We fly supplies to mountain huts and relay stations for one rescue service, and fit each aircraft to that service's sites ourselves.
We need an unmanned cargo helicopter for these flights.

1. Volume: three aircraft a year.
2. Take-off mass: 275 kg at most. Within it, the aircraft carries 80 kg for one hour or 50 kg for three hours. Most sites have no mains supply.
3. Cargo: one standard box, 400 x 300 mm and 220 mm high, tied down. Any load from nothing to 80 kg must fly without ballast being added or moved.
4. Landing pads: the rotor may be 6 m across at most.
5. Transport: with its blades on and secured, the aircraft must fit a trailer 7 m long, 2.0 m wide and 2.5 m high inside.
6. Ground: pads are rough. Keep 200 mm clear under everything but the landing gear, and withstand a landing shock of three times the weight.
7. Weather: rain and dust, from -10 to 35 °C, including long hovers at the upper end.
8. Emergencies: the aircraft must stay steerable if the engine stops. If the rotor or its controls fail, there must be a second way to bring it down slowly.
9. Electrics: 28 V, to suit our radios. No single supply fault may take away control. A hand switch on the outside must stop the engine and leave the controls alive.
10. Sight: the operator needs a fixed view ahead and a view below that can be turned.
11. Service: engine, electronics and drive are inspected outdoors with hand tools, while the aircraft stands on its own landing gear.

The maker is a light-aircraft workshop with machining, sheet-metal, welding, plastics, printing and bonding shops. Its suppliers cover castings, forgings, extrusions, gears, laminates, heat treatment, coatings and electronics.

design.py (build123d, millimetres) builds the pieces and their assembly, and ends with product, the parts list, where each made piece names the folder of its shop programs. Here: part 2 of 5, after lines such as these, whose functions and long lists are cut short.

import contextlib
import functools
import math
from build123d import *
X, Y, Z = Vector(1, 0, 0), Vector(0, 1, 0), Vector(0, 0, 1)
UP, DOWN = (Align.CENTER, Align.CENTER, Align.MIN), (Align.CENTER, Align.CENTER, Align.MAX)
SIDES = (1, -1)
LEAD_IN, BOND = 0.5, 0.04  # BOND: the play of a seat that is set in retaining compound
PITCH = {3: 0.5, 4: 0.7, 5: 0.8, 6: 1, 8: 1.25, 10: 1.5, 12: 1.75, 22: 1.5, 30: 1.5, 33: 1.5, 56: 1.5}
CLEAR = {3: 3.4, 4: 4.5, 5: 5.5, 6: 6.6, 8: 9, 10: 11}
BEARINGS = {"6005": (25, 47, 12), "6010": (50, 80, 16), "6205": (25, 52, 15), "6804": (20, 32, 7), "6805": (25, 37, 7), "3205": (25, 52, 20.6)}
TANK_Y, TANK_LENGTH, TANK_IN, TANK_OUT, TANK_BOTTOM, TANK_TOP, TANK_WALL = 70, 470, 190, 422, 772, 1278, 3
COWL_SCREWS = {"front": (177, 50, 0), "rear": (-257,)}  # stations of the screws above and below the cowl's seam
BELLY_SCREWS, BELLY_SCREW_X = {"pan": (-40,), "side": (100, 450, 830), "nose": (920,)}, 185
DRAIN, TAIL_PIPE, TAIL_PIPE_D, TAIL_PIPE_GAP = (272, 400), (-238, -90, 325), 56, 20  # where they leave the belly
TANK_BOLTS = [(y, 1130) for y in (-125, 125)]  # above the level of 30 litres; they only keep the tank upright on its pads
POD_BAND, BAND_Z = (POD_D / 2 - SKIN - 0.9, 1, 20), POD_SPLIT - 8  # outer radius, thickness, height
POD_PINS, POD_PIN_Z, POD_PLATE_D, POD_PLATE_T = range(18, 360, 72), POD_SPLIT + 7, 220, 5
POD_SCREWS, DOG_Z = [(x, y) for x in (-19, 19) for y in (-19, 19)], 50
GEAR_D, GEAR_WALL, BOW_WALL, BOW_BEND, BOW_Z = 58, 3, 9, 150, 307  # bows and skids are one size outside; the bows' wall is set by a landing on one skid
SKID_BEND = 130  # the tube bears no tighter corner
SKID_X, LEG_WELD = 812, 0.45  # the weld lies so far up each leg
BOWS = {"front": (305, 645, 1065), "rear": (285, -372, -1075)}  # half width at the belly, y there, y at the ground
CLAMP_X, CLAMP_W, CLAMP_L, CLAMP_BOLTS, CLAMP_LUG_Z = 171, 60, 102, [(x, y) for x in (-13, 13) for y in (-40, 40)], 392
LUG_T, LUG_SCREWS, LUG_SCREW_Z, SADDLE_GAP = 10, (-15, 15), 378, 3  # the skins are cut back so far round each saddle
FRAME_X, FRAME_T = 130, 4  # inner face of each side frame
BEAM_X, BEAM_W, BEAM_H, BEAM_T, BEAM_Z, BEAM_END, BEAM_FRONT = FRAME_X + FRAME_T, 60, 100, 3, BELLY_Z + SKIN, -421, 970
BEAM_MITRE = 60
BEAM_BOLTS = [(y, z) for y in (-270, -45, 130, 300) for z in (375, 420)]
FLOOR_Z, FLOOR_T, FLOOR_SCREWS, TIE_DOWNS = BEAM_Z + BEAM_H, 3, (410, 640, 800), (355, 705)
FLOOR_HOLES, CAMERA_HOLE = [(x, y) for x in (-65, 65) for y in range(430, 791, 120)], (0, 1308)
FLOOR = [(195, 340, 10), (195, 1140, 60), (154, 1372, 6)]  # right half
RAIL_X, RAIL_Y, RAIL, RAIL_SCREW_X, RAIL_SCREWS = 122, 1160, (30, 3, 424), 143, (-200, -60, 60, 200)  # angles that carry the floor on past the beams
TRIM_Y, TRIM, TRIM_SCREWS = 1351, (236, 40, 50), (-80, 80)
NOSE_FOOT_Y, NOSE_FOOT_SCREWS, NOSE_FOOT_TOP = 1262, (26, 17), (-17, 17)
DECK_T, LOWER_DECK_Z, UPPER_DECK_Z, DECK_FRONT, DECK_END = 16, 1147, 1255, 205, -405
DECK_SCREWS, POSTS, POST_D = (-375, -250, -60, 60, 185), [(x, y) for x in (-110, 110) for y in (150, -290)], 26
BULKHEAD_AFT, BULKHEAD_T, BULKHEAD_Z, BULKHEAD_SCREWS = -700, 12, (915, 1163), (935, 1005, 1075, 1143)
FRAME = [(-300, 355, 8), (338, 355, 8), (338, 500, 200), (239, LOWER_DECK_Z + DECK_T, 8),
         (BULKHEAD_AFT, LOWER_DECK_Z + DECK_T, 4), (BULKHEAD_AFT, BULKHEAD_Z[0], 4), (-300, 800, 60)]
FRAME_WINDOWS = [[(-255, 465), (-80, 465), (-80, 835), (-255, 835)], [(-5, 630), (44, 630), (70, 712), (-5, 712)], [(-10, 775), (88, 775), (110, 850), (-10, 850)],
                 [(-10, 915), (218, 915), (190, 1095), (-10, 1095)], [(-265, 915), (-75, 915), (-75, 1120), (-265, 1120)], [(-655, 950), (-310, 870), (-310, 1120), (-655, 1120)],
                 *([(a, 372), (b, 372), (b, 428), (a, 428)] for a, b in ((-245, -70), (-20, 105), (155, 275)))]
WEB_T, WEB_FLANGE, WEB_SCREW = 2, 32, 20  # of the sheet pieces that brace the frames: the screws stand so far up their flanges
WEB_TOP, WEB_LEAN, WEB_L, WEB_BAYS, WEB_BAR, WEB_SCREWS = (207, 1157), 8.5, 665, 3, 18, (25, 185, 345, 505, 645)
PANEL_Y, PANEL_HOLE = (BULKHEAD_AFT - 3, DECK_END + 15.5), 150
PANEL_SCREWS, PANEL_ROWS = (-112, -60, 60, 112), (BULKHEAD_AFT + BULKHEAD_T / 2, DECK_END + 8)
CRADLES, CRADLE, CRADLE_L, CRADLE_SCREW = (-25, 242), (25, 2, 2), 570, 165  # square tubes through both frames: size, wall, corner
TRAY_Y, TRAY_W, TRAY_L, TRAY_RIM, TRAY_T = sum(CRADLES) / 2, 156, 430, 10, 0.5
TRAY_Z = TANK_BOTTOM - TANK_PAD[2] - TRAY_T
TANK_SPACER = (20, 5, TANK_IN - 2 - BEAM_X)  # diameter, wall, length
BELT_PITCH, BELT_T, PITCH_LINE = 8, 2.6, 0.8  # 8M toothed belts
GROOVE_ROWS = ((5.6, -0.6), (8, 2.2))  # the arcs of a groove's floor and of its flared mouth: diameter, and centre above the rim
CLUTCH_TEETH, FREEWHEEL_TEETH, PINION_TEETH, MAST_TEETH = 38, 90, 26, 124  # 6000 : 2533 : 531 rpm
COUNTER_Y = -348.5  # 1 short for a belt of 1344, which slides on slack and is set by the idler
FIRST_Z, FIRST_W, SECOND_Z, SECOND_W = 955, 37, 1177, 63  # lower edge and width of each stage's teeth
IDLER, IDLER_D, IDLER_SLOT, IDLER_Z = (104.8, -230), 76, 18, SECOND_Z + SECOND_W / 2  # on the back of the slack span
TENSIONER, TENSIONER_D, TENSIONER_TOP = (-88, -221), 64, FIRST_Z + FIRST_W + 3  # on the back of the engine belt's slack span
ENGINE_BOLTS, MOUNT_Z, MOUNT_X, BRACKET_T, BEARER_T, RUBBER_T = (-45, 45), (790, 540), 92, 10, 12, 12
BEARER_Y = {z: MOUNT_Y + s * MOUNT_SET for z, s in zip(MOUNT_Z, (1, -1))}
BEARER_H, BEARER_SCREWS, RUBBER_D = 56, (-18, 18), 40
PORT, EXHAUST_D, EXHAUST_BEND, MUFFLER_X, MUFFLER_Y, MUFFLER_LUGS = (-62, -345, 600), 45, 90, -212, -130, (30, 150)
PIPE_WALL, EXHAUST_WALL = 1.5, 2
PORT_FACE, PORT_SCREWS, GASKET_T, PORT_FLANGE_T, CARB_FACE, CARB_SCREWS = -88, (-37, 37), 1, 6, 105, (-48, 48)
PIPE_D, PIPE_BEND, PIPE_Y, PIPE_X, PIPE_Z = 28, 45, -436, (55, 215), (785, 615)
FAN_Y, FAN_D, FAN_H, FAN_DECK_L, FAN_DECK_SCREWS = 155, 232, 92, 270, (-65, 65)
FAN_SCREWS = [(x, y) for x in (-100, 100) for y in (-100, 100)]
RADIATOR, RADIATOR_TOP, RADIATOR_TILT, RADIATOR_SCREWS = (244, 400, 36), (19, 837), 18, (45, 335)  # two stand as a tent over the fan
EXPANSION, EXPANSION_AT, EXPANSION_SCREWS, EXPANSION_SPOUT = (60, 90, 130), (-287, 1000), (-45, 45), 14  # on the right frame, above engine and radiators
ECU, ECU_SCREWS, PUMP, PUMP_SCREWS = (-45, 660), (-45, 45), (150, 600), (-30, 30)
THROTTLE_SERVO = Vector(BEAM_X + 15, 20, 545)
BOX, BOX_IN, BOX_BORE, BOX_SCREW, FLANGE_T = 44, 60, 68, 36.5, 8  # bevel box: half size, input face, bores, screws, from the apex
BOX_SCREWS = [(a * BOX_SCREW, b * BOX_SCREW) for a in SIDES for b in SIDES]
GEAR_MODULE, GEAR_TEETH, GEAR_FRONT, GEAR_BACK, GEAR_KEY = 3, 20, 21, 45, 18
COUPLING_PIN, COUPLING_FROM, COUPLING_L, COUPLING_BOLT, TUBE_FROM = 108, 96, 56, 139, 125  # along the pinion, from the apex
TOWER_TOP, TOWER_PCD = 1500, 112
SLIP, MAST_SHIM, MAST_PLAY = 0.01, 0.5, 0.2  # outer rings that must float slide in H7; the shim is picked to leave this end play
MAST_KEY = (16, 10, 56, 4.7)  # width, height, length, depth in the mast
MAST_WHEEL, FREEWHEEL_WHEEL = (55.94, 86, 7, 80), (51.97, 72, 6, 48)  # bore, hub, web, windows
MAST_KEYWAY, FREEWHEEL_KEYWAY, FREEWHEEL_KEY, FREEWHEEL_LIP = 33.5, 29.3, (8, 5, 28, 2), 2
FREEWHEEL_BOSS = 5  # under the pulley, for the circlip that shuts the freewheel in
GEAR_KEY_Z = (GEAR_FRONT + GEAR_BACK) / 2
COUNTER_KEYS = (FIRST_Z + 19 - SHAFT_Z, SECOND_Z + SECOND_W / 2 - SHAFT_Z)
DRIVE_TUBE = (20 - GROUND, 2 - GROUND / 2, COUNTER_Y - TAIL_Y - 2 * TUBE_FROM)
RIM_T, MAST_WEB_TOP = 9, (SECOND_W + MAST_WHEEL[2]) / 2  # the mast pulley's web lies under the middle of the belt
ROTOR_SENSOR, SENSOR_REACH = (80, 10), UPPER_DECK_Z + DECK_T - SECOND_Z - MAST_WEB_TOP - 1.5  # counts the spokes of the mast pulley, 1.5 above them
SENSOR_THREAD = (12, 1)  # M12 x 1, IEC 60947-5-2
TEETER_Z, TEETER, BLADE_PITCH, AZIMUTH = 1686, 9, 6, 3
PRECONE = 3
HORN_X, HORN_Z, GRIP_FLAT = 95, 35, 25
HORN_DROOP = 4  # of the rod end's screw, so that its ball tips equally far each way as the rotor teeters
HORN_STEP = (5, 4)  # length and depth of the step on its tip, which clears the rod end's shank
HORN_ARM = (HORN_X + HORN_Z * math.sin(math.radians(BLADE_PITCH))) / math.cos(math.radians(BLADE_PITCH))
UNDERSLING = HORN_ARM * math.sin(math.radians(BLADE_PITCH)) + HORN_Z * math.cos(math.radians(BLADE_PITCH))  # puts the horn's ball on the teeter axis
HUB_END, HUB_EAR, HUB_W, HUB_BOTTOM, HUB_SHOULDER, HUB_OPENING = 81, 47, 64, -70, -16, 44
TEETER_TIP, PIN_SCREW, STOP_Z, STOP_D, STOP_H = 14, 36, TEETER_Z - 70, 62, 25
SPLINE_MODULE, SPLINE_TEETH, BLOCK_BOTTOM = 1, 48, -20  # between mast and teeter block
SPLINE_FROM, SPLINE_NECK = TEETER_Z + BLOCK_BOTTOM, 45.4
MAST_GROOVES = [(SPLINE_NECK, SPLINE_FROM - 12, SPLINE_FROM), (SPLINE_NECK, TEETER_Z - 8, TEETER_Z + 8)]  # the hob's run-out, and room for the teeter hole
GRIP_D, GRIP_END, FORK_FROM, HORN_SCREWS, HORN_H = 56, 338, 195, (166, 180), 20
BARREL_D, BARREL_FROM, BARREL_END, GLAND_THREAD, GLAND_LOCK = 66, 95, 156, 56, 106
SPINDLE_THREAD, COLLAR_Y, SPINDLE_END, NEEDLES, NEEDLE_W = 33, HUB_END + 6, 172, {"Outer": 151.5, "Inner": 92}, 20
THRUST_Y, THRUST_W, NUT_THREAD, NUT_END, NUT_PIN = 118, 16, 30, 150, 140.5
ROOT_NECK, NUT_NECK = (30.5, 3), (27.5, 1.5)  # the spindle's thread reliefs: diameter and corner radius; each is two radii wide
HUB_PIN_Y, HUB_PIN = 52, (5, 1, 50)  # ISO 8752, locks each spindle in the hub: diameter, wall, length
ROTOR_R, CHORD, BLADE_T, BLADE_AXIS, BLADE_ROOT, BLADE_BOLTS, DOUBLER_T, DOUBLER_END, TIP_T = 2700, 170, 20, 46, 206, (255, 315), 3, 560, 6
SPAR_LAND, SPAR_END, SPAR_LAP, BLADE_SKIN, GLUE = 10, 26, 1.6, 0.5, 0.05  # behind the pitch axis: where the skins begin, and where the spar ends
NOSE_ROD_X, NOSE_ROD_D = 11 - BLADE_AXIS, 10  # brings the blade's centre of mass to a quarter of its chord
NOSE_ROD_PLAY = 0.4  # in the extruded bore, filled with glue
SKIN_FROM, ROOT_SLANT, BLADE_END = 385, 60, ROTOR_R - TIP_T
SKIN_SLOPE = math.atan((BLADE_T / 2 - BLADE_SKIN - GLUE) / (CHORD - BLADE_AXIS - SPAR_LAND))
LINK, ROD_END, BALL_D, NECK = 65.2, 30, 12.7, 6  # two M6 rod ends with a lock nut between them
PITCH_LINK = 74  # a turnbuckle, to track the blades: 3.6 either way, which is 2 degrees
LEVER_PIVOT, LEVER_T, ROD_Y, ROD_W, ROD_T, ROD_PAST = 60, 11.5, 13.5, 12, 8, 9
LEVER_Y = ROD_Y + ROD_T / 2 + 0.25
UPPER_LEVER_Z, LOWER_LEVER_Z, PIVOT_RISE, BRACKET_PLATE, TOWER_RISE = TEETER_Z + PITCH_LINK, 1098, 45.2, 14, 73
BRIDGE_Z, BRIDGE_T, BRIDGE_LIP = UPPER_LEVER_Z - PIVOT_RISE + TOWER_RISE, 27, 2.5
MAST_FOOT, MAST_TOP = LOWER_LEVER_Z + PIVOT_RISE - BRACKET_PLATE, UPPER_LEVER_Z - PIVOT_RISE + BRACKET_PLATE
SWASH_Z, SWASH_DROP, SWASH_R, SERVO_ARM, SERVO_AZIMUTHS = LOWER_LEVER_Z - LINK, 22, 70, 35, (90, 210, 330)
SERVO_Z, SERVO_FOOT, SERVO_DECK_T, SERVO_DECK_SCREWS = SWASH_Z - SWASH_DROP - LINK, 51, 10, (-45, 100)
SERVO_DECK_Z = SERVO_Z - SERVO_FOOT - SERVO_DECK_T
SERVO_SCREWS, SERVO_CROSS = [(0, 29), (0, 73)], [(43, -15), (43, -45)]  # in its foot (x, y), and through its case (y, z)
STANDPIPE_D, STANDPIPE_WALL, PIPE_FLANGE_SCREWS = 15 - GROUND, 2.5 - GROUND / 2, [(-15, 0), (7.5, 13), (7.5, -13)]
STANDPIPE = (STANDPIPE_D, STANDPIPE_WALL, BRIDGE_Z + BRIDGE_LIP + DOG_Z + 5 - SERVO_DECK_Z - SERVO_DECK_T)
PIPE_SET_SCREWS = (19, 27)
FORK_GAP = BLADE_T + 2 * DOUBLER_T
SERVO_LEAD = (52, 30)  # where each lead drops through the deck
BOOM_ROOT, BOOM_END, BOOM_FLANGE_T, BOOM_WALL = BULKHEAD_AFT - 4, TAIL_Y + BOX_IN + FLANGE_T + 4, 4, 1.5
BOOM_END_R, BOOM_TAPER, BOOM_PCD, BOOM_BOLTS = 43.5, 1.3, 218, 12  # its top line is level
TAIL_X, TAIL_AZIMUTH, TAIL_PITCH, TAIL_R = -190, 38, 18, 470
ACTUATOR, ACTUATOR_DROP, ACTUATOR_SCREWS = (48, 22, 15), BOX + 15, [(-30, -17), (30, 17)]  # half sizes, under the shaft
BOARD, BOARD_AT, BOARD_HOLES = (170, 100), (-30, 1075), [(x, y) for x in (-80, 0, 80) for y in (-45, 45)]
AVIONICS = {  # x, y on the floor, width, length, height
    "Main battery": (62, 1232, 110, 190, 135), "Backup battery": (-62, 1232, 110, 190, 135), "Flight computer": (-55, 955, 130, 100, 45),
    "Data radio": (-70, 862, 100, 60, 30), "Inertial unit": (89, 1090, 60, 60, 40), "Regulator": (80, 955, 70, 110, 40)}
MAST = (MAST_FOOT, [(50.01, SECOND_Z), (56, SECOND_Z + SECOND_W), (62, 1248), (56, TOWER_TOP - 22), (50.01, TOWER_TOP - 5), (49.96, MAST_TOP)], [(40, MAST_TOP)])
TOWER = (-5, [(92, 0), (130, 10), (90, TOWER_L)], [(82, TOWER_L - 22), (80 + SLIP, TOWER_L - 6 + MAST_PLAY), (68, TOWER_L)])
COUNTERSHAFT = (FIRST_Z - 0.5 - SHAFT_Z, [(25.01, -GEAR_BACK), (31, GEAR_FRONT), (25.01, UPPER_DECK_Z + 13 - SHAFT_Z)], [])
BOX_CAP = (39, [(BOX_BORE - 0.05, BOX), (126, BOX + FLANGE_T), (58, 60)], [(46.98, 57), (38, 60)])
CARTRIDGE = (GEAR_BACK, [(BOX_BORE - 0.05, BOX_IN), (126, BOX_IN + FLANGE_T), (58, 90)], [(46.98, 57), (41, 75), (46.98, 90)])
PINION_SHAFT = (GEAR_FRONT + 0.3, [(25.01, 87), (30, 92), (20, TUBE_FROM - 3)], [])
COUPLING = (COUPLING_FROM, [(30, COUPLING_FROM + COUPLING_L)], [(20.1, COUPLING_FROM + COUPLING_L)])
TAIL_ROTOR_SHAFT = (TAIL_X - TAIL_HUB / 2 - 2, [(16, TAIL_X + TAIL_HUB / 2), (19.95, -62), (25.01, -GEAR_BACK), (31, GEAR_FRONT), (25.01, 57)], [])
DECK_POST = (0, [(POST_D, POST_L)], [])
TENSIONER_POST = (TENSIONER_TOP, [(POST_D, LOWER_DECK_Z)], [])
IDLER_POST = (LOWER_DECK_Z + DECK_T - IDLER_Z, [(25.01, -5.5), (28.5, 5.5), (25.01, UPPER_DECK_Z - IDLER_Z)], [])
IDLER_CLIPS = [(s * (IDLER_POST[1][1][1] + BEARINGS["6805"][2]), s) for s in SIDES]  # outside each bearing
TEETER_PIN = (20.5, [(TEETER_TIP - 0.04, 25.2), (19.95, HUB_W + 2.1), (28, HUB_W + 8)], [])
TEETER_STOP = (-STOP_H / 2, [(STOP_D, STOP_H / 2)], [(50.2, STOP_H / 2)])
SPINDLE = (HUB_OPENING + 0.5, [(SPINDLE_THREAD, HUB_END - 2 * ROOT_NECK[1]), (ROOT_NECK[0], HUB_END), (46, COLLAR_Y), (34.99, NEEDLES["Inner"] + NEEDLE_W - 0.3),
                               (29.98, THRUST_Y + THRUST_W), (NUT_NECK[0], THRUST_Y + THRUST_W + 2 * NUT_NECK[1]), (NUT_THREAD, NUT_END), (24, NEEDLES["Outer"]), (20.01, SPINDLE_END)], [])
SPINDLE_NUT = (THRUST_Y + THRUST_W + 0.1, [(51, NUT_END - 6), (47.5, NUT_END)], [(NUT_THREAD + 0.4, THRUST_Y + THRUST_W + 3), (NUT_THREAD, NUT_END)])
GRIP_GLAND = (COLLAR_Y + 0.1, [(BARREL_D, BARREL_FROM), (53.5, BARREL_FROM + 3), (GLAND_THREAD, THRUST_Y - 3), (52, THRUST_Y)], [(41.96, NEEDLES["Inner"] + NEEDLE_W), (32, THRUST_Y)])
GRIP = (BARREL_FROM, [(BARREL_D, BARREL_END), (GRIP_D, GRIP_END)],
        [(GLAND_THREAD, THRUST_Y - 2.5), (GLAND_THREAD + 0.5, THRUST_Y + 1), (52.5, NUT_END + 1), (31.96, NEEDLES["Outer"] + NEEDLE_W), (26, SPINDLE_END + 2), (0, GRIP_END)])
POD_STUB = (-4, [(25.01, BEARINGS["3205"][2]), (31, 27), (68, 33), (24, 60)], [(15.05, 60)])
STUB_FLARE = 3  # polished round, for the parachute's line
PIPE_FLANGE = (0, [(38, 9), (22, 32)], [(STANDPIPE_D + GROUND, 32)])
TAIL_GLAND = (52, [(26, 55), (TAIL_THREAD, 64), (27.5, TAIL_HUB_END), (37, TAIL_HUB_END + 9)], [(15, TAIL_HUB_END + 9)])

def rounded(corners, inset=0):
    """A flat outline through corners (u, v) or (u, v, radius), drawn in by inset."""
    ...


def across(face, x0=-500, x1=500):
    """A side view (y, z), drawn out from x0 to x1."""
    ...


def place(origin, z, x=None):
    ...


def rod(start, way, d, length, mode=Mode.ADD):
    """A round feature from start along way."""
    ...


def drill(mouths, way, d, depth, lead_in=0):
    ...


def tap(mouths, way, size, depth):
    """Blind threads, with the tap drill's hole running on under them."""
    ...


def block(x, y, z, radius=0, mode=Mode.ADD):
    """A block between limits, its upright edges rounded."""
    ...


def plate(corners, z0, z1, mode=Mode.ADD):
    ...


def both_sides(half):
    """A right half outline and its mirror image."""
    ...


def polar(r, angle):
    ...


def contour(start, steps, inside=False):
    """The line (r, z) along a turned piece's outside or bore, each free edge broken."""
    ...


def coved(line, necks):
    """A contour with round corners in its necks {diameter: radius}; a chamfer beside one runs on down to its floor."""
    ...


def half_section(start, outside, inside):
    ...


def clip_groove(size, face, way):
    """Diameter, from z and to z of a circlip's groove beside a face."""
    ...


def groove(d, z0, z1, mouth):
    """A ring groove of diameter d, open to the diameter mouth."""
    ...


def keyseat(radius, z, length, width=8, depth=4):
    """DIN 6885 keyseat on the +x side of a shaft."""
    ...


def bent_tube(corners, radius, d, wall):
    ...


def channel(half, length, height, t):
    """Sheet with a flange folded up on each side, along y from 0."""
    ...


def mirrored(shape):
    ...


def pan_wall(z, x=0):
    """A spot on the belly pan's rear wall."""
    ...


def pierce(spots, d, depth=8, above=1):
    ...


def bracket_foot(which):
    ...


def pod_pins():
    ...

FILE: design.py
def make_pod_band():
    r, t, h = POD_BAND
    with BuildPart() as band:
        revolve(Plane.XZ * rounded([(r - t, 0), (r, 0), (r, h), (r - t, h)]), Axis.Z, 359)
        pierce([Pos(0, 0, -BAND_Z) * spot for spot in pod_pins()], 4)
    return band.part


def make_pod_plate():
    with BuildPart() as disc:  # carries the pack's weight in to the stub
        rod((0, 0, 0), Z, POD_PLATE_D, POD_PLATE_T)
        drill([(0, 0, 0)], Z, 24.4, POD_PLATE_T)
        drill([(x, y, 0) for x, y in POD_SCREWS], Z, CLEAR[5], POD_PLATE_T)
        drill([(*polar(74, 60 * k), 0) for k in range(6)], Z, 52, POD_PLATE_T)
    return disc.part


def make_pod_stub():
    """Stands in the bearing on the mast's head; the standpipe only keeps it from turning."""
    (_, flange), (_, top) = POD_STUB[1][-2:]
    with BuildPart() as stub:
        revolve(half_section(*POD_STUB), Axis.Z)
        groove(*clip_groove(25, 0, -1), 26)
        drill([(0, 0, top)], -Z, POD_STUB[2][0][0], STUB_FLARE, STUB_FLARE)
        drill([(x, y, flange) for x, y in POD_SCREWS], -Z, 5, 6)
        drill([(13, 0, DOG_Z)], -X, 4, 13)
    return stub.part


# ---------------------------------------------------------------- skids and frame
def leg(bow, side):
    """Where a leg leaves the belly, is welded to the skid, and would meet the ground run."""
    half, y, y_ground = BOWS[bow]
    top, ground = Vector(side * half, y, BOW_Z), Vector(side * SKID_X, y_ground, GEAR_D / 2)
    return top, ground + (top - ground) * LEG_WELD, ground


def bow_line(bow):
    return [*leg(bow, -1)[1::-1], *leg(bow, 1)[:2]]


def skid_line(side):
    return [*leg("front", side)[1:], *leg("rear", side)[:0:-1]]


def make_front_bow():
    return bent_tube(bow_line("front"), BOW_BEND, GEAR_D, BOW_WALL)


def make_rear_bow():
    return bent_tube(bow_line("rear"), BOW_BEND, GEAR_D, BOW_WALL)


def make_right_skid():
    return bent_tube(skid_line(1), SKID_BEND, GEAR_D, GEAR_WALL)


def make_left_skid():
    return bent_tube(skid_line(-1), SKID_BEND, GEAR_D, GEAR_WALL)


def saddle(outline):
    """One half of a split clamp round a bow."""
    with BuildPart() as piece:
        add(across(rounded(outline), -CLAMP_W / 2, CLAMP_W / 2))
        drill([(-CLAMP_W / 2, 0, 0)], X, GEAR_D, CLAMP_W)
        drill([(x, y, 0) for x, y in CLAMP_BOLTS], Z, CLEAR[6], 40)
    return piece.part


def make_skid_saddle():
    half, top = CLAMP_L / 2, BEAM_Z - BOW_Z
    return saddle([(-half, 1, 1), (half, 1, 1), (half, top, 3), (-half, top, 3)])


def make_rear_saddle():
    """Its lug lies against the belly pan's rear wall, and holds it."""
    half, here = CLAMP_L / 2, Pos(0, -BOWS["rear"][1], -BOW_Z)
    wall = lambda z, out=0.05: tuple(point(here * pan_wall(z), 0, 0, out))[1:]
    with BuildPart() as piece:
        add(saddle([(-half - 12, 1, 10), (half, 1, 1), (half, BEAM_Z - BOW_Z, 3), (wall(BEAM_Z)[0], BEAM_Z - BOW_Z, 20),
                    (*wall(CLAMP_LUG_Z), 1), (*wall(CLAMP_LUG_Z, LUG_T), 5), (*wall(BOW_Z + 22, LUG_T), 20)]))
        pierce([here * pan_wall(LUG_SCREW_Z, x) for x in LUG_SCREWS], CLEAR[4], 1, LUG_T + 1)
    return piece.part


def make_skid_cap():
    half = CLAMP_L / 2
    return saddle([(-half, 1, 1), (half, 1, 1), (half, 14, 2), (31, 14, 6.5), (19, 34, 20), (-19, 34, 20), (-31, 14, 6.5), (-half, 14, 2)])


def belly_nuts():
    return [(BELLY_SCREW_X, y) for stations in BELLY_SCREWS.values() for y in stations]


def beam_nuts():
    return [(CLAMP_X, y) for y in FLOOR_SCREWS] + [(RAIL_SCREW_X, RAIL_Y + u) for u in RAIL_SCREWS[:2]]


@functools.cache
def make_right_beam():
    x0, x1, t, top = BEAM_X, BEAM_X + BEAM_W, BEAM_T, BEAM_Z + BEAM_H
    section = [(x0, BEAM_Z), (x1, BEAM_Z), (x1, BEAM_Z + t), (x0 + t, BEAM_Z + t), (x0 + t, top - t), (x1, top - t), (x1, top), (x0, top)]
    with BuildPart() as beam:
        add(Solid.extrude(Plane.XZ.offset(-BEAM_END) * rounded(section), Y * 1700))
        split(bisect_by=Plane((0, BEAM_FRONT, BEAM_Z), z_dir=(0, *polar(1, 180 - BEAM_MITRE))))
        drill([(x0, y, z) for y, z in BEAM_BOLTS], X, CLEAR[6], t)
        drill([(CLAMP_X + x, bow[1] + y, BEAM_Z) for bow in BOWS.values() for x, y in CLAMP_BOLTS], Z, 8.7, t)
        drill([(*p, BEAM_Z) for p in belly_nuts()] + [(*p, top - t) for p in beam_nuts()], Z, 6.4, t)
        drill([(CLAMP_X, y, top - t) for y in TIE_DOWNS], Z, CLEAR[8], t)
    return beam.part


def make_left_beam():
    return mirrored(make_right_beam())


def radiator_place(s):
    """The front or rear radiator: y runs down it from its top, z points out of the tent."""
    return place((0, FAN_Y + s * RADIATOR_TOP[0], RADIATOR_TOP[1]), (0, *polar(1, 90 - s * (90 - RADIATOR_TILT))), X * s)


def web_place():
    return place((0, *WEB_TOP), (0, *polar(1, WEB_LEAN)), X)


def side_view(frame, points):
    return [tuple(point(frame, 0, *p))[1:] for p in points]


def radiator_screws(s):
    return side_view(radiator_place(s), [(u, 0) for u in RADIATOR_SCREWS])


def web_screws():
    return side_view(web_place(), [(u, WEB_SCREW) for u in WEB_SCREWS])


def fan_deck_screws():
    return [(FAN_Y + u, FLOOR_Z + WEB_SCREW) for u in FAN_DECK_SCREWS]


def expansion_screws():
    return [(EXPANSION_AT[0], EXPANSION_AT[1] + u) for u in EXPANSION_SCREWS]


def frame_screws():
    """y, z of the screws that go through both side frames into decks, bulkhead and bearers."""
    return ([(y, LOWER_DECK_Z + DECK_T / 2 - 1) for y in DECK_SCREWS] + [(BULKHEAD_AFT + BULKHEAD_T / 2 + 1, z) for z in BULKHEAD_SCREWS]
            + [(BEARER_Y[z], z + u) for z in MOUNT_Z for u in BEARER_SCREWS] + [(y, SERVO_DECK_Z + SERVO_DECK_T / 2) for y in SERVO_DECK_SCREWS])


def make_side_frame():
    """Drawn flat: x is the aircraft's y, y its z."""
    with BuildPart() as frame:
        plate(FRAME, 0, FRAME_T)
        for window in FRAME_WINDOWS:
            plate([(*corner, 18) for corner in window], 0, FRAME_T, Mode.SUBTRACT)
        for y in CRADLES:
            block((y - CRADLE[0] / 2 - 0.2, y + CRADLE[0] / 2 + 0.2), (TRAY_Z - CRADLE[0], TRAY_Z + 0.4), (0, FRAME_T), CRADLE[2], Mode.SUBTRACT)
        units = [(ECU[0], ECU[1] + u) for u in ECU_SCREWS] + [(PUMP[0] + u, PUMP[1] + 25) for u in PUMP_SCREWS] + [(y, PORT[2]) for y in MUFFLER_LUGS]
        drill([(*p, 0) for p in BEAM_BOLTS + frame_screws() + radiator_screws(1) + radiator_screws(-1) + expansion_screws() + units], Z, CLEAR[6], FRAME_T)
        drill([(*p, 0) for p in web_screws() + fan_deck_screws()], Z, CLEAR[5], FRAME_T)
        drill([(THROTTLE_SERVO.Y - z, THROTTLE_SERVO.Z + y, 0) for y, z in SERVO_CROSS], Z, CLEAR[4], FRAME_T)
        drill([(TANK_Y + y, z, 0) for y, z in TANK_BOLTS], Z, CLEAR[8], FRAME_T)
    return frame.part


def make_shear_panel():
    """Ties the boom's bulkhead to the lower deck, and takes the tail rotor's thrust."""
    with BuildPart() as panel:
        block((-FRAME_X, FRAME_X), PANEL_Y, (0, WEB_T), 4)
        drill([(0, sum(PANEL_ROWS) / 2, 0)], Z, PANEL_HOLE, WEB_T)
        drill([(x, y, 0) for x in PANEL_SCREWS for y in PANEL_ROWS], Z, CLEAR[5], WEB_T)
    return panel.part


def flange_holes(stations):
    for s in SIDES:
        drill([(s * FRAME_X, y, WEB_SCREW) for y in stations], X * -s, 6.4, WEB_T)


def make_front_web():
    """Crossed bars keep the frames from racking, and let the cooling air through."""
    half, bay = FRAME_X - 13, (WEB_L - 20) / WEB_BAYS
    with BuildPart() as web:
        add(channel(FRAME_X, WEB_L, WEB_FLANGE, WEB_T))
        for k in range(WEB_BAYS):
            corners = [(x, 10 + (k + up) * bay, 17) for x, up in ((-half, 0), (half, 0), (half, 1), (-half, 1))]
            for a, b in zip(corners, corners[1:] + corners[:1]):
                add(Solid.extrude(rounded([a, b, (0, 10 + (k + 0.5) * bay, 17)], WEB_BAR / 2), Z * WEB_T), mode=Mode.SUBTRACT)
        flange_holes(WEB_SCREWS)
    return web.part


def make_fan_deck():
    """Closes the tent of radiators below, so that the fan draws only through them."""
    with BuildPart() as deck:
        add(Pos(0, -FAN_DECK_L / 2) * channel(FRAME_X, FAN_DECK_L, WEB_FLANGE, WEB_T))
        drill([(0, 0, 0)], Z, FAN_D, WEB_T)
        drill([(*p, 0) for p in FAN_SCREWS], Z, CLEAR[5], WEB_T)
        flange_holes(FAN_DECK_SCREWS)
    return deck.part


def make_tank_cradle():
    size, wall, corner = CRADLE
    with BuildPart() as cradle:
        with BuildSketch(Plane.YZ):
            RectangleRounded(size, size, corner)
            Rectangle(size - 2 * wall, size - 2 * wall, mode=Mode.SUBTRACT)
        extrude(amount=CRADLE_L / 2, both=True)
        drill([(s * CRADLE_SCREW, 0, size / 2) for s in SIDES], -Z, CLEAR[5], size)
    return cradle.part


def make_drip_tray():
    """Firewall and gutter under a tank; its four corners are stopped with fuel-proof sealant, which is left off."""
    x, bend = BEAM_X + TRAY_W / 2, 2 * TRAY_T
    with BuildPart() as tray:
        for turn, half, length in ((0, TRAY_W / 2, TRAY_L - 2 * bend), (90, TRAY_L / 2, TRAY_W - 2 * bend)):
            add(Rot(0, 0, turn) * Pos(0, -length / 2) * channel(half, length, TRAY_RIM, TRAY_T))
        drill([(CRADLE_SCREW - x, y - TRAY_Y, 0) for y in CRADLES], Z, CLEAR[5], TRAY_T)
        drill([(DRAIN[0] - x, 0, 0)], Z, 10, TRAY_T)
    return tray.part


def make_nose_rail():
    leg, wall, length = RAIL
    with BuildPart() as rail:
        block((0, leg), (-length / 2, length / 2), (0, wall))
        block((0, wall), (-length / 2, length / 2), (0, leg))
        drill([(RAIL_SCREW_X - RAIL_X, y, 0) for y in RAIL_SCREWS], Z, CLEAR[5], wall)
    return rail.part


def make_trim_weight():
    with BuildPart() as weight:
        Box(*TRIM, align=UP)
        drill([(x, 0, 0) for x in TRIM_SCREWS], Z, CLEAR[6], TRIM[2])
    return weight.part


def unit_screws(name):
    x, y, w, length, _ = AVIONICS[name]
    return [(x + s * (w / 2 - 12), y + s * (length / 2 - 12)) for s in SIDES]


def floor_nuts():
    return [p for name in AVIONICS for p in unit_screws(name)]


def rail_nuts():
    return [(s * RAIL_SCREW_X, RAIL_Y + u) for u in RAIL_SCREWS[2:] for s in SIDES]


def make_cargo_floor():
    with BuildPart() as floor:
        plate(both_sides(FLOOR), 0, FLOOR_T)
        drill([(s * x, y, 0) for x, y in beam_nuts() for s in SIDES] + [(0, NOSE_FOOT_Y + u, 0) for u in NOSE_FOOT_TOP], Z, CLEAR[5], FLOOR_T)
        drill([(*p, 0) for p in rail_nuts()], Z, 6.4, FLOOR_T)
        drill([(x, TRIM_Y, 0) for x in TRIM_SCREWS], Z, 8.7, FLOOR_T)
        drill([(s * CLAMP_X, y, 0) for y in TIE_DOWNS for s in SIDES], Z, CLEAR[8], FLOOR_T)
        drill([(*p, 0) for p in floor_nuts()], Z, 5.4, FLOOR_T)
        drill([(BOARD_AT[0] + x, BOARD_AT[1] + y, 0) for x, y in BOARD_HOLES], Z, 4.2, FLOOR_T)
        drill([(*p, 0) for p in FLOOR_HOLES], Z, 70, FLOOR_T)
        drill([(*CAMERA_HOLE, 0)], Z, 14, FLOOR_T)
    return floor.part


def edge_threads(spots, depth=15):
    for s in SIDES:
        tap([(s * FRAME_X, y, z) for y, z in spots], X * -s, 6, depth)


def idler_slot():
    (x, y), r = IDLER, CLEAR[10] / 2
    block((x - IDLER_SLOT / 2 - r, x + IDLER_SLOT / 2 + r), (y - r, y + r), (0, DECK_T), r - 0.2, Mode.SUBTRACT)


def make_lower_deck():
    with BuildPart() as deck:
        block((-FRAME_X, FRAME_X), (DECK_END, DECK_FRONT), (0, DECK_T), 4)
        for window in ([(30, -62), (106, -22), (106, -185), (76, -210), (76, -292)], [(30, 62), (106, 22), (106, 118), (84, 132), (84, 187)]):
            plate(both_sides([(*corner, 12) for corner in window]), 0, DECK_T, Mode.SUBTRACT)
        for s in SIDES:
            block(sorted((s * 58, s * 106)), (DECK_END + 16, -320), (0, DECK_T), 12, Mode.SUBTRACT)
        idler_slot()
        drill([(0, 0, DECK_T)], -Z, 80 + SLIP, 13, LEAD_IN)
        drill([(0, 0, DECK_T)], -Z, 68, DECK_T)
        drill([(0, COUNTER_Y, DECK_T)], -Z, 58.05, DECK_T)
        drill([(x, COUNTER_Y + y, 0) for x, y in BOX_SCREWS], Z, CLEAR[5], DECK_T)
        drill([(*p, 0) for p in (*POSTS, TENSIONER)], Z, CLEAR[10], DECK_T)
        edge_threads([(y, DECK_T / 2 - 1) for y in DECK_SCREWS])
        tap([(x, PANEL_ROWS[1], DECK_T) for x in PANEL_SCREWS], -Z, 5, 10)
    return deck.part


def make_upper_deck():
    (x, front), (_, rear) = POSTS[2:]
    with BuildPart() as deck:
        plate(both_sides([(x + 18, front + 18, 16), (x + 18, rear - 16, 16), (36, COUNTER_Y - 40, 30)]), 0, DECK_T)
        plate(both_sides([(35, -85, 12), (96, -35, 12), (96, -180, 12), (68, -208, 12), (68, -300, 12)]), 0, DECK_T, Mode.SUBTRACT)
        idler_slot()
        plate(both_sides([(35, 78, 12), (92, 42, 12), (92, 144, 12)]), 0, DECK_T, Mode.SUBTRACT)
        drill([(0, 0, 0)], Z, 92.05, DECK_T)
        drill([(0, COUNTER_Y, 0)], Z, 52 + SLIP, 14, LEAD_IN)  # 1 deeper than its ring, which floats
        drill([(0, COUNTER_Y, 0)], Z, 42, DECK_T)
        drill([(*polar(TOWER_PCD / 2, 60 * k), 0) for k in range(6)], Z, 8, DECK_T)
        drill([(*p, 0) for p in POSTS], Z, CLEAR[10], DECK_T)
        drill([(s * bracket_foot(w)[0], bracket_foot(w)[1], 0) for w in COWL_SCREWS for s in SIDES], Z, 6, DECK_T)
        drill([(*ROTOR_SENSOR, 0)], Z, SENSOR_THREAD[0], DECK_T)
    return deck.part


def post(steps):
    with BuildPart() as piece:
        revolve(half_section(*steps), Axis.Z)
        tap([(0, 0, steps[0])], Z, 10, 22)
        tap([(0, 0, steps[1][-1][1])], -Z, 10, 22)
    return piece.part


def make_deck_post():
    return post(DECK_POST)


def make_idler_post():
    with BuildPart() as axle:
        add(post(IDLER_POST))
        for clip in IDLER_CLIPS:
            groove(*clip_groove(25, *clip), 26)
    return axle.part


def make_tensioner_post():
    return post(TENSIONER_POST)


def make_mast_tower():
    with BuildPart() as tower:
        revolve(half_section(*TOWER), Axis.Z)
        drill([(*polar(TOWER_PCD / 2, 60 * k), 0) for k in range(6)], Z, CLEAR[8], 10)
    return tower.part


def servo_place(azimuth):
    return Rot(0, 0, azimuth) * Pos(SWASH_R - SERVO_ARM, 0, SERVO_Z)


def servo_screws():
    return [(servo_place(a) * Pos(x, y)).position for a in SERVO_AZIMUTHS for x, y in SERVO_SCREWS]


def make_servo_deck():
    with BuildPart() as deck:
        plate(both_sides([(FRAME_X, 115, 4), (FRAME_X, -60, 4), (96, -60, 12), (72, -92, 12)]), 0, SERVO_DECK_T)
        for x, y in (((0, 106), (66, 98)), ((-106, -54), (62, 98)), ((-106, -48), (-38, 10))):
            block(x, y, (0, SERVO_DECK_T), 10, Mode.SUBTRACT)
        drill([(p.X, p.Y, 0) for p in servo_screws()] + [(x, y, 0) for x, y in PIPE_FLANGE_SCREWS], Z, CLEAR[4], SERVO_DECK_T)
        drill([(0, 0, 0)], Z, 11, SERVO_DECK_T, 1.5)  # the parachute's line turns here
        drill([(Pos(0, 0, -SERVO_Z) * servo_place(a) * Pos(*SERVO_LEAD)).position for a in SERVO_AZIMUTHS], Z, 22, SERVO_DECK_T)
        edge_threads([(y, SERVO_DECK_T / 2) for y in SERVO_DECK_SCREWS])
    return deck.part


def make_engine_bearer():
    with BuildPart() as bearer:
        block((-FRAME_X, FRAME_X), (-BEARER_H / 2, BEARER_H / 2), (-BEARER_T / 2, BEARER_T / 2), 2)
        drill([(s * MOUNT_X, 0, -BEARER_T / 2) for s in SIDES], Z, 20, BEARER_T)
        drill([(x, 0, -BEARER_T / 2) for x in ENGINE_BOLTS], Z, 26, BEARER_T)
        edge_threads([(u, 0) for u in BEARER_SCREWS])
    return bearer.part


def make_engine_bracket():
    with BuildPart() as bracket:
        plate(both_sides([(60, 28, 40), (MOUNT_X + 22, 22, 18), (MOUNT_X + 22, -22, 18), (60, -28, 40)]), 0, BRACKET_T)
        drill([(x, 0, 0) for x in ENGINE_BOLTS], Z, CLEAR[10], BRACKET_T)
        drill([(x, 0, 0) for x in (-MOUNT_X, MOUNT_X)], Z, 8, BRACKET_T)
    return bracket.part


def boom_bolts():
    return [polar(BOOM_PCD / 2, 360 * (k + 0.5) / BOOM_BOLTS) for k in range(BOOM_BOLTS)]


def make_boom_bulkhead():
    """Drawn flat about the boom's axis."""
    low, high = (z - boom_axis(BOOM_ROOT) for z in BULKHEAD_Z)
    with BuildPart() as bulkhead:
        block((-FRAME_X, FRAME_X), (low, high), (0, BULKHEAD_T), 3)
        drill([(0, 0, 0)], Z, 180, BULKHEAD_T)
        drill([(*p, 0) for p in boom_bolts()], Z, 6, BULKHEAD_T)
        edge_threads([(z - boom_axis(BOOM_ROOT), BULKHEAD_T / 2 - 1) for z in BULKHEAD_SCREWS], 14)
        tap([(x, high, BULKHEAD_T / 2) for x in PANEL_SCREWS], -Y, 5, 10)
    return bulkhead.part


def tube(d, wall, length):
    with BuildPart() as piece:
        Cylinder(d / 2, length, align=UP)
        drill([(0, 0, 0)], Z, d - 2 * wall, length)
    return piece.part


def make_tank_spacer():
    return tube(*TANK_SPACER)


def exhaust_line():
    return [PORT, (MUFFLER_X, *PORT[1:]), (MUFFLER_X, MUFFLER_Y + 20, PORT[2])]


def make_exhaust_pipe():
    return bent_tube(exhaust_line(), EXHAUST_BEND, EXHAUST_D, EXHAUST_WALL)


def port_plate(thickness):
    with BuildPart() as flange:
        plate(both_sides([(8, 49, 8), (36, 0, 40), (8, -49, 8)]), 0, thickness)
        drill([(0, 0, 0)], Z, EXHAUST_D + 0.2, thickness)
        drill([(0, u, 0) for u in PORT_SCREWS], Z, CLEAR[8], thickness)
    return flange.part


def make_exhaust_flange():
    return port_plate(PORT_FLANGE_T)


def coolant_line():
    return [(PIPE_X[0], PIPE_Y, PIPE_Z[0]), (PIPE_X[1], PIPE_Y, PIPE_Z[0]), (PIPE_X[1], PIPE_Y, PIPE_Z[1]), (PIPE_X[0], PIPE_Y, PIPE_Z[1])]


def make_coolant_pipe():
    return bent_tube(coolant_line(), PIPE_BEND, PIPE_D, PIPE_WALL)


def make_power_board():
    with BuildPart() as board:
        Box(*BOARD, 1.6, align=UP)
        drill([(*p, 0) for p in BOARD_HOLES], Z, 3.2, 1.6)
    return board.part


# ---------------------------------------------------------------- drive
def tip_radius(teeth):
    return round(teeth * BELT_PITCH / (2 * math.pi) - PITCH_LINE, 2)


def grooves(teeth):
    """Centres and diameter of each row of arcs."""
    return [([polar(tip_radius(teeth) + rise, 360 * k / teeth) for k in range(teeth)], d) for d, rise in GROOVE_ROWS]


def toothed_rim(teeth, z0, z1):
    """The 8M grooves are a drilled floor and a flared mouth, which an end mill plunges."""
    with BuildSketch(Plane.XY.offset(z0), mode=Mode.PRIVATE) as rim:
        Circle(tip_radius(teeth))
        for centres, d in grooves(teeth):
            with Locations(*centres):
                Circle(d / 2, mode=Mode.SUBTRACT)
    return Solid.extrude(rim.sketch.face(), Z * (z1 - z0))


def pulley(teeth, width, bore, hub_d, web, windows, web_top, lip=0, boss=0):
    """Plain rim, web and hub; the lip that ends the bore lies on top, and the hub runs on underneath as a boss."""
    inner = tip_radius(teeth) - RIM_T
    with BuildPart() as wheel:
        Cylinder(tip_radius(teeth), width, align=UP)
        drill([(0, 0, 0)], Z, 2 * inner, web_top - web)
        drill([(0, 0, web_top)], Z, 2 * inner, width)
        rod((0, 0, -boss), Z, hub_d, boss + width)
        drill([(*polar((inner + hub_d / 2) / 2, 60 * k + 30), 0) for k in range(6)], Z, windows, width)
        drill([(0, 0, -boss)], Z, bore, boss + width - lip, LEAD_IN)
        drill([(0, 0, 0)], Z, round(bore - 6), width)
    return wheel.part


def make_mast_pulley():
    with BuildPart() as wheel:
        add(pulley(MAST_TEETH, SECOND_W, *MAST_WHEEL, MAST_WEB_TOP))
        for centres, d in grooves(MAST_TEETH):
            drill([(x, y, 0) for x, y in centres], Z, d, SECOND_W)
        block((-MAST_KEYWAY, MAST_KEYWAY), (-MAST_KEY[0] / 2, MAST_KEY[0] / 2), (0, SECOND_W), mode=Mode.SUBTRACT)
    return wheel.part


def make_freewheel_pulley():
    with BuildPart() as wheel:
        add(pulley(FREEWHEEL_TEETH, FIRST_W, *FREEWHEEL_WHEEL, FIRST_W, FREEWHEEL_LIP, FREEWHEEL_BOSS))
        groove(*clip_groove(52, 0, -1), 50)
        for centres, d in grooves(FREEWHEEL_TEETH):
            drill([(x, y, 0) for x, y in centres], Z, d, FIRST_W)
        block((0, FREEWHEEL_KEYWAY), (-FREEWHEEL_KEY[0] / 2, FREEWHEEL_KEY[0] / 2), (-FREEWHEEL_BOSS, FIRST_W), mode=Mode.SUBTRACT)
    return wheel.part


def spline(root, tip, play=0):
    """The corners of the mast's involute teeth of 20 degrees, from so many modules under the pitch circle to so many above it."""
    pitch_r = SPLINE_MODULE * SPLINE_TEETH / 2
    involute = lambda r: math.tan(a := math.acos(pitch_r * math.cos(math.radians(20)) / r)) - a
    radii = (pitch_r - root * SPLINE_MODULE, pitch_r, pitch_r + tip * SPLINE_MODULE)
    side = [(r, math.degrees((math.pi * SPLINE_MODULE / 2 + play) / (2 * pitch_r) + involute(pitch_r) - involute(r))) for r in radii]
    return [polar(r, 360 * k / SPLINE_TEETH + s * a) for k in range(SPLINE_TEETH) for s in (-1, 1) for r, a in side[::-s]]

def mast_blank():
    w, _, length, depth = MAST_KEY
    with BuildPart() as mast:
        revolve(half_section(*MAST), Axis.Z)
        for neck in MAST_GROOVES:
            groove(*neck, 51)
        add([Rot(0, 0, turn) * keyseat(28, SECOND_Z + SECOND_W / 2, length, w, depth) for turn in (0, 180)], mode=Mode.SUBTRACT)
        drill([(-26, 0, TEETER_Z)], X, TEETER_TIP, 52)
        drill([(-26, 0, STOP_Z)], X, 5, 52)
        drill([(0, -26, z) for z in (MAST_FOOT + BRACKET_PLATE / 2, MAST_TOP - BRACKET_PLATE / 2)], Y, 6, 52)
    return mast.part


def make_mast():
    with BuildPart() as mast:
        add(mast_blank())
        with BuildSketch(Plane.XY.offset(SPLINE_FROM)):
            Circle(26)
            Polygon(*spline(1.25, 1), align=None, mode=Mode.SUBTRACT)
        extrude(amount=MAST_TOP - SPLINE_FROM, mode=Mode.SUBTRACT)
    return mast.part


def make_countershaft():
    with BuildPart() as shaft:
        revolve(half_section(*COUNTERSHAFT), Axis.Z)
        add([keyseat(12.5, GEAR_KEY_Z, GEAR_KEY), *(keyseat(12.5, z, 32) for z in COUNTER_KEYS)], mode=Mode.SUBTRACT)
        tap([(0, 0, COUNTERSHAFT[0])], Z, 10, 20)
    return shaft.part


def make_pinion_shaft():
    with BuildPart() as shaft:
        revolve(half_section(*PINION_SHAFT), Axis.Z)
        add(keyseat(12.5, GEAR_KEY_Z, GEAR_KEY), mode=Mode.SUBTRACT)
        drill([(-11, 0, COUPLING_PIN)], X, 6, 22)
        tap([(0, 0, PINION_SHAFT[0])], Z, 5, 12)
    return shaft.part


def make_tail_rotor_shaft():
    with BuildPart() as shaft:
        revolve(half_section(*TAIL_ROTOR_SHAFT), Axis.Z)
        add(keyseat(12.5, GEAR_KEY_Z, GEAR_KEY), mode=Mode.SUBTRACT)
        drill([(-9, 0, TAIL_X)], X, 6.1, 18)
        drill([(0, 0, TAIL_ROTOR_SHAFT[0])], Z, 5, 8)
    return shaft.part


def make_bevel_box():
    """The cross shaft runs along z, the pinion comes in along x."""
    with BuildPart() as box:
        block((-BOX, BOX_IN), (-BOX, BOX), (-BOX, BOX), 3)
        drill([(0, 0, BOX)], -Z, BOX_BORE, 2 * BOX, LEAD_IN)
        drill([(BOX_IN, 0, 0)], -X, BOX_BORE, BOX_IN, LEAD_IN)
        for s in SIDES:
            tap([(x, y, s * BOX) for x, y in BOX_SCREWS], Z * -s, 5, 14.5)
        tap([(BOX_IN, y, z) for y, z in BOX_SCREWS], -X, 5, 14.5)
        tap([(y, -BOX, x) for x, y in ACTUATOR_SCREWS], Y, 4, 10.2)
        drill([(0, BOX, 0)], -Y, 6, BOX)  # for grease
    return box.part


def flanged(steps):
    with BuildPart() as piece:
        revolve(half_section(*steps), Axis.Z)
        block((-BOX, BOX), (-BOX, BOX), (0, 100), 5, Mode.INTERSECT)
        drill([(x, y, 0) for x, y in BOX_SCREWS], Z, CLEAR[5], 100)
    return piece.part


def make_bearing_cap():
    return flanged(BOX_CAP)


def make_pinion_cartridge():
    return flanged(CARTRIDGE)


def make_shaft_coupling():
    with BuildPart() as coupling:
        revolve(half_section(*COUPLING), Axis.Z)
        with BuildSketch(Plane.YZ):
            SlotCenterPoint((0, COUPLING_FROM), (0, COUPLING_PIN + 3), 6.1)  # 3 of end play
        extrude(amount=20, both=True, mode=Mode.SUBTRACT)
        drill([(-16, 0, COUPLING_BOLT)], X, 6.1, 32)
    return coupling.part


def make_tail_drive_tube():
    with BuildPart() as shaft:
        add(tube(*DRIVE_TUBE))
        drill([(-11, 0, z) for z in (COUPLING_BOLT - TUBE_FROM, DRIVE_TUBE[2] - COUPLING_BOLT + TUBE_FROM)], X, 6.1, 22)
    return shaft.part


# ---------------------------------------------------------------- rotor head and controls
def make_standpipe():
    with BuildPart() as pipe:
        add(tube(*STANDPIPE))
        drill([(STANDPIPE_D / 2, 0, STANDPIPE[2] - 5)], -X, CLEAR[4], STANDPIPE_D / 2)  # for the pod's dog screw
    return pipe.part


def make_pipe_flange():
    with BuildPart() as flange:
        revolve(half_section(*PIPE_FLANGE), Axis.Z)
        drill([(x, y, 0) for x, y in PIPE_FLANGE_SCREWS], Z, 4, 9)
        drill([(12, 0, z) for z in PIPE_SET_SCREWS], -X, 4, 12)
    return flange.part


def teeter_blank():
    w, top = HUB_EAR - 1, PITCH_LINK - PIVOT_RISE
    with BuildPart() as piece:
        plate(both_sides([(28, 31, 4), (w, 19, 4), (w, -19, 4), (28, -31, 4)]), BLOCK_BOTTOM, top)
        drill([(0, 0, top)], -Z, SPLINE_MODULE * (SPLINE_TEETH - 2), top - BLOCK_BOTTOM, LEAD_IN)
        drill([(-w, 0, 0)], X, 20, 2 * w)
        for d, depth in ((CLEAR[5], top), (5, top - BLOCK_BOTTOM)):
            drill([(s * PIN_SCREW, 0, top) for s in SIDES], -Z, d, depth)
    return piece.part


def block_spline():
    return spline(1.05, 1.1, 0.04)


def make_teeter_block():
    """The spline takes the rotor's torque, the teeter pins its lift."""
    with BuildPart() as piece:
        add(teeter_blank())
        plate(block_spline(), BLOCK_BOTTOM, PITCH_LINK - PIVOT_RISE, Mode.SUBTRACT)
    return piece.part


def make_teeter_stop():
    with BuildPart() as ring:
        revolve(half_section(*TEETER_STOP), Axis.Z)
        drill([(-STOP_D / 2, 0, 0)], X, CLEAR[5], STOP_D)
    return ring.part


def hexagon(flats, z0, z1):
    """All that lies outside a spanner hexagon."""
    return Solid.make_cylinder(flats, z1 - z0, Plane((0, 0, z0))) - Solid.extrude(Pos(0, 0, z0) * rounded([polar(flats / math.sqrt(3), 60 * k) for k in range(6)]), Z * (z1 - z0))


def with_hexagon(steps, flats):
    """The hexagon is cut on the largest step."""
    k = steps[1].index(max(steps[1]))
    with BuildPart() as piece:
        revolve(half_section(*steps), Axis.Z)
        add(hexagon(flats, steps[1][k - 1][1], steps[1][k][1]), mode=Mode.SUBTRACT)
    return piece.part


def make_teeter_pin():
    with BuildPart() as pin:
        add(with_hexagon(TEETER_PIN, 24))
        drill([(-11, 0, PIN_SCREW)], X, 5.2, 22)
    return pin.part


def make_blade_spindle():
    with BuildPart() as spindle:  # the corners of its journals are drawn without the radii that tool and wheel leave
        outline = coved(contour(*SPINDLE[:2]), dict([ROOT_NECK, NUT_NECK]))
        revolve(Plane.XZ * rounded([*outline, (0, SPINDLE_END), (0, SPINDLE[0])]), Axis.Z)
        add(hexagon(39, HUB_END, COLLAR_Y), mode=Mode.SUBTRACT)
        drill([(-16, 0, NUT_PIN)], X, 4, 32)
        drill([(0, -SPINDLE_THREAD, HUB_PIN_Y)], Y, HUB_PIN[0], 2 * SPINDLE_THREAD)
    return spindle.part


def make_spindle_nut():
    """Backs the whole face of the thrust bearing, and is pinned once it is set."""
    with BuildPart() as nut:
        revolve(half_section(*SPINDLE_NUT), Axis.Z)
        add(hexagon(41, SPINDLE_NUT[1][0][1], NUT_END), mode=Mode.SUBTRACT)
        drill([(-26, 0, NUT_PIN)], X, 4, 52)
    return nut.part


def make_grip_gland():
    """Closes the grip, and holds it on the thrust bearing."""
    with BuildPart() as gland:
        revolve(half_section(*GRIP_GLAND), Axis.Z)
        for k in range(4):  # for a hook spanner
            drill([(*polar(BARREL_D / 2, 90 * k + 45), BARREL_FROM - 4)], Vector(*polar(-1, 90 * k + 45)), 4, 5)
    return gland.part


def make_tail_gland():
    return with_hexagon(TAIL_GLAND, 32)


def coned(turn):
    """Where a blade's pitch axis (y) lies in the hub."""
    return Rot(0, 0, turn) * Rot(PRECONE, 0, 0) * Pos(0, 0, -UNDERSLING)


def hub_blank():
    with BuildPart() as hub:
        plate(both_sides([(26, HUB_END + 4, 6), (HUB_W, 48, 20), (HUB_W, -48, 20), (26, -HUB_END - 4, 6)]), HUB_BOTTOM, HUB_SHOULDER)
        for x0, x1 in ((HUB_EAR, HUB_W), (-HUB_W, -HUB_EAR)):
            add(across(rounded([(-19, HUB_SHOULDER), (19, HUB_SHOULDER), (19, 18, 16), (-19, 18, 16)]), x0, x1))
        block((-HUB_EAR, HUB_EAR), (-HUB_OPENING, HUB_OPENING), (HUB_BOTTOM, 20), 11, Mode.SUBTRACT)
        drill([(-HUB_W, 0, 0)], X, 24, 2 * HUB_W)
    return hub.part


def make_rotor_hub():
    """The teeter axis is x, the blades point along y."""
    with BuildPart() as hub:
        add(hub_blank())
        for turn in (0, 180):
            seat = Plane(coned(turn) * place(Y * HUB_END, -Y))
            split(bisect_by=seat)
            drill([seat.origin], seat.z_dir, SPINDLE_THREAD, HUB_END - HUB_OPENING + 5, PITCH[SPINDLE_THREAD])  # the countersink clears the spindle's fillet
            pin = Plane(coned(turn) * Pos(0, HUB_PIN_Y, HUB_BOTTOM))
            drill([pin.origin], pin.z_dir, HUB_PIN[0], -2 * HUB_BOTTOM)
    return hub.part


def make_blade_grip():
    """The pitch axis is z; y is square to the chord."""
    with BuildPart() as grip:
        revolve(half_section(*GRIP), Axis.Z)
        for s in SIDES:
            block((-40, 40), sorted((s * GRIP_FLAT, s * 40)), (BARREL_END, GRIP_END), mode=Mode.SUBTRACT)
        add(across(rounded([(-FORK_GAP / 2, FORK_FROM, 10.5), (FORK_GAP / 2, FORK_FROM, 10.5), (FORK_GAP / 2, GRIP_END + 30), (-FORK_GAP / 2, GRIP_END + 30)]), -40, 40), mode=Mode.SUBTRACT)
        drill([(0, GRIP_FLAT, z) for z in BLADE_BOLTS], -Y, 12.1, 2 * GRIP_FLAT)
        drill([(0, -GRIP_FLAT, HORN_SCREWS[0])], Y, 6, GRIP_FLAT)
        tap([(0, -GRIP_FLAT, HORN_SCREWS[1])], Y, 6, 12)
        drill([(0, BARREL_D / 2, GLAND_LOCK)], -Y, 4, BARREL_D / 2)
    return grip.part


def horn_blank():
    a, tip, y0, y1 = HORN_ARM, NECK - 1, BARREL_END + 1, HORN_SCREWS[1] + 8
    with BuildPart() as horn:
        plate([(12, y0, 5), (12, y1, 5), (-42, y1, 30), (-a - 8, 66, 60), (-a - 8, tip, 2), (6.5 - a, tip, 2), (8 - a, 50, 40), (-28, y0 - 22, 20), (-28, y0, 7)], 0, HORN_H)
        block((-a - 10, 10 - a), (0, NECK + HORN_STEP[0]), (HORN_H - HORN_STEP[1], HORN_H), mode=Mode.SUBTRACT)
        drill([(0, y, 0) for y in HORN_SCREWS], Z, CLEAR[6], HORN_H)
    return horn.part


def make_pitch_horn():
    """Lies on the grip's flat and reaches past its barrel: y is the span, the leading edge is toward -x."""
    seat = Plane(Pos(-HORN_ARM, 0, HORN_Z - GRIP_FLAT) * Rot(-HORN_DROOP, 0, 0) * place(Y * NECK, Y))
    with BuildPart() as horn:
        add(horn_blank())
        split(bisect_by=seat)
        tap([seat.origin], seat.z_dir, 6, 15)
    return horn.part


def aerofoil(chord, thickness, axis, inset=0, span=(0, 1)):
    """Half a symmetric NACA section from nose to tail (x, y), the pitch axis at x = 0, with a flat land where it is thickest."""
    shares = [span[0] + (span[1] - span[0]) * (1 - math.cos(math.pi * k / 28)) / 2 for k in range(29)]
    half = lambda u: 5.2 * thickness * (0.2969 * math.sqrt(u) - 0.126 * u - 0.3516 * u ** 2 + 0.2843 * u ** 3 - 0.1015 * u ** 4) + 0.4 * u
    return [(round(chord * u - axis, 2), round(min(half(u), thickness / 2) - inset, 2)) for u in shares]


def closed(half):
    return half + [(x, -y) for x, y in half[::-1] if y]


def blade_face(half, cells):
    """Smooth flanks on either side of the land."""
    top = max(y for _, y in half)
    land = [k for k, (_, y) in enumerate(half) if y == top]
    nose, tail = half[:land[0] + 1], half[land[-1]:]
    flip = lambda points: [(x, -y) for x, y in points]
    curves = [flip(nose[:0:-1]) + nose, [nose[-1], tail[0]], tail, [tail[-1], *flip(tail[-1:])], flip(tail[::-1]), flip([tail[0], nose[-1]])]
    rim = Wire([Edge.make_spline([Vector(*p) for p in c]) if len(c) > 2 else Edge.make_line(*c) for c in curves])
    return Face(rim, [Wire.make_polygon(cell) for cell in cells])


def under_skin(x):
    """Half the blade's thickness under its skin and glue."""
    return round(BLADE_T / 2 - BLADE_SKIN - GLUE - (x - SPAR_LAND) * math.tan(SKIN_SLOPE), 2)


def behind_nose(tail, holes=()):
    """The aerofoil's nose and land, closed by straight lines through the corners of tail."""
    half = aerofoil(CHORD, BLADE_T, BLADE_AXIS)
    nose = half[:[y for _, y in half].index(BLADE_T / 2) + 1]
    corners = closed([nose[-1], (SPAR_LAND, BLADE_T / 2), *tail])
    return Face(Wire([Edge.make_spline([Vector(*p) for p in closed(nose[::-1])]), *(Edge.make_line(a, b) for a, b in zip(corners, corners[1:]))]), holes)


def spar_cell():
    return closed(aerofoil(CHORD, BLADE_T, BLADE_AXIS, 1.8, (0.106, 0.209))[::7])


def spar_section():
    laps = [(SPAR_LAND, under_skin(SPAR_LAND)), (SPAR_END, under_skin(SPAR_END)), *((x, under_skin(x) - SPAR_LAP) for x in (SPAR_END, SPAR_LAND + 1))]
    return behind_nose(laps, [Wire.make_polygon(spar_cell()), Wire.make_circle((NOSE_ROD_D + NOSE_ROD_PLAY) / 2, Plane((NOSE_ROD_X, 0, 0)))])


def core_section():
    return rounded(closed([(x, under_skin(x)) for x in (SPAR_END + GLUE, CHORD - BLADE_AXIS - 8)]))


def make_main_blade():
    with BuildPart() as blade:
        add(Solid.extrude(Pos(0, 0, BLADE_ROOT) * spar_section(), Z * (BLADE_END - BLADE_ROOT)))
        drill([(0, BLADE_T, z) for z in BLADE_BOLTS], -Y, 12.1, 2 * BLADE_T)
    return blade.part


def make_nose_rod():
    with BuildPart() as weight:  # the two of a rotor are cut so that its blades weigh the same
        rod((0, 0, BLADE_ROOT), Z, NOSE_ROD_D, BLADE_END - BLADE_ROOT)
    return weight.part


def make_blade_core():
    with BuildPart() as core:
        add(Solid.extrude(Pos(0, 0, SKIN_FROM) * core_section(), Z * (BLADE_END - SKIN_FROM)))
        split(bisect_by=Plane((SPAR_END, 0, SKIN_FROM), z_dir=(-math.tan(math.radians(ROOT_SLANT)), 0, 1)))
    return core.part


def make_blade_skin():
    """Drawn flat: x runs from the spar's land to the trailing edge, y along the span."""
    lap, width = SPAR_END - SPAR_LAND, CHORD - BLADE_AXIS - SPAR_LAND
    with BuildPart() as sheet:
        plate([(0.2, SKIN_FROM), (lap, SKIN_FROM), (width, SKIN_FROM + (width - lap) * math.tan(math.radians(ROOT_SLANT))), (width, BLADE_END), (0.2, BLADE_END)], 0, BLADE_SKIN)
    return sheet.part


def make_blade_tip():
    with BuildPart() as tip:
        add(Solid.extrude(behind_nose([(CHORD - BLADE_AXIS, BLADE_SKIN + GLUE)]), Z * TIP_T))
        add(Solid.extrude(rounded(spar_cell(), 0.2), Z * -20))
    return tip.part


def make_root_doubler():
    with BuildPart() as doubler:  # bedded in filled epoxy where the blade falls away under it
        plate([(-26, BLADE_ROOT, 3), (SPAR_END, BLADE_ROOT, 3), (SPAR_END, SKIN_FROM, 100), (10, DOUBLER_END, 8), (-16, DOUBLER_END, 8), (-26, SKIN_FROM, 100)], 0, DOUBLER_T)
        drill([(0, y, 0) for y in BLADE_BOLTS], Z, 12.4, DOUBLER_T)
    return doubler.part


def make_lever_bracket():
    """One on each end of the mast, with a tower for each lever's pivot."""
    w, x0, x1 = LEVER_Y - 0.25, LEVER_PIVOT - 10, LEVER_PIVOT + 10
    with BuildPart() as bracket:
        plate(both_sides([(14, 36, 10), (38, w, 12), (x1, w, 2), (x1, -w, 2), (38, -w, 12), (14, -36, 10)]), 0, BRACKET_PLATE)
        for x in ((x0, x1), (-x1, -x0)):
            block(x, (-w, w), (BRACKET_PLATE, TOWER_RISE), 2)
        drill([(0, 0, BRACKET_PLATE)], -Z, 50.05, BRACKET_PLATE, LEAD_IN)
        drill([(0, -36, BRACKET_PLATE / 2)], Y, 6.1, 72)
        for s in SIDES:
            tap([(k * LEVER_PIVOT, s * w, PIVOT_RISE) for k in SIDES], Y * -s, 6, 10)
        tap([(s * LEVER_PIVOT, 0, TOWER_RISE) for s in SIDES], -Z, 6, 12)
        drill([(s * PIN_SCREW, 0, 0) for s in SIDES], Z, CLEAR[5], BRACKET_PLATE)
    return bracket.part


def bridge_groove():
    return clip_groove(52, BRIDGE_LIP + BEARINGS["3205"][2], 1)
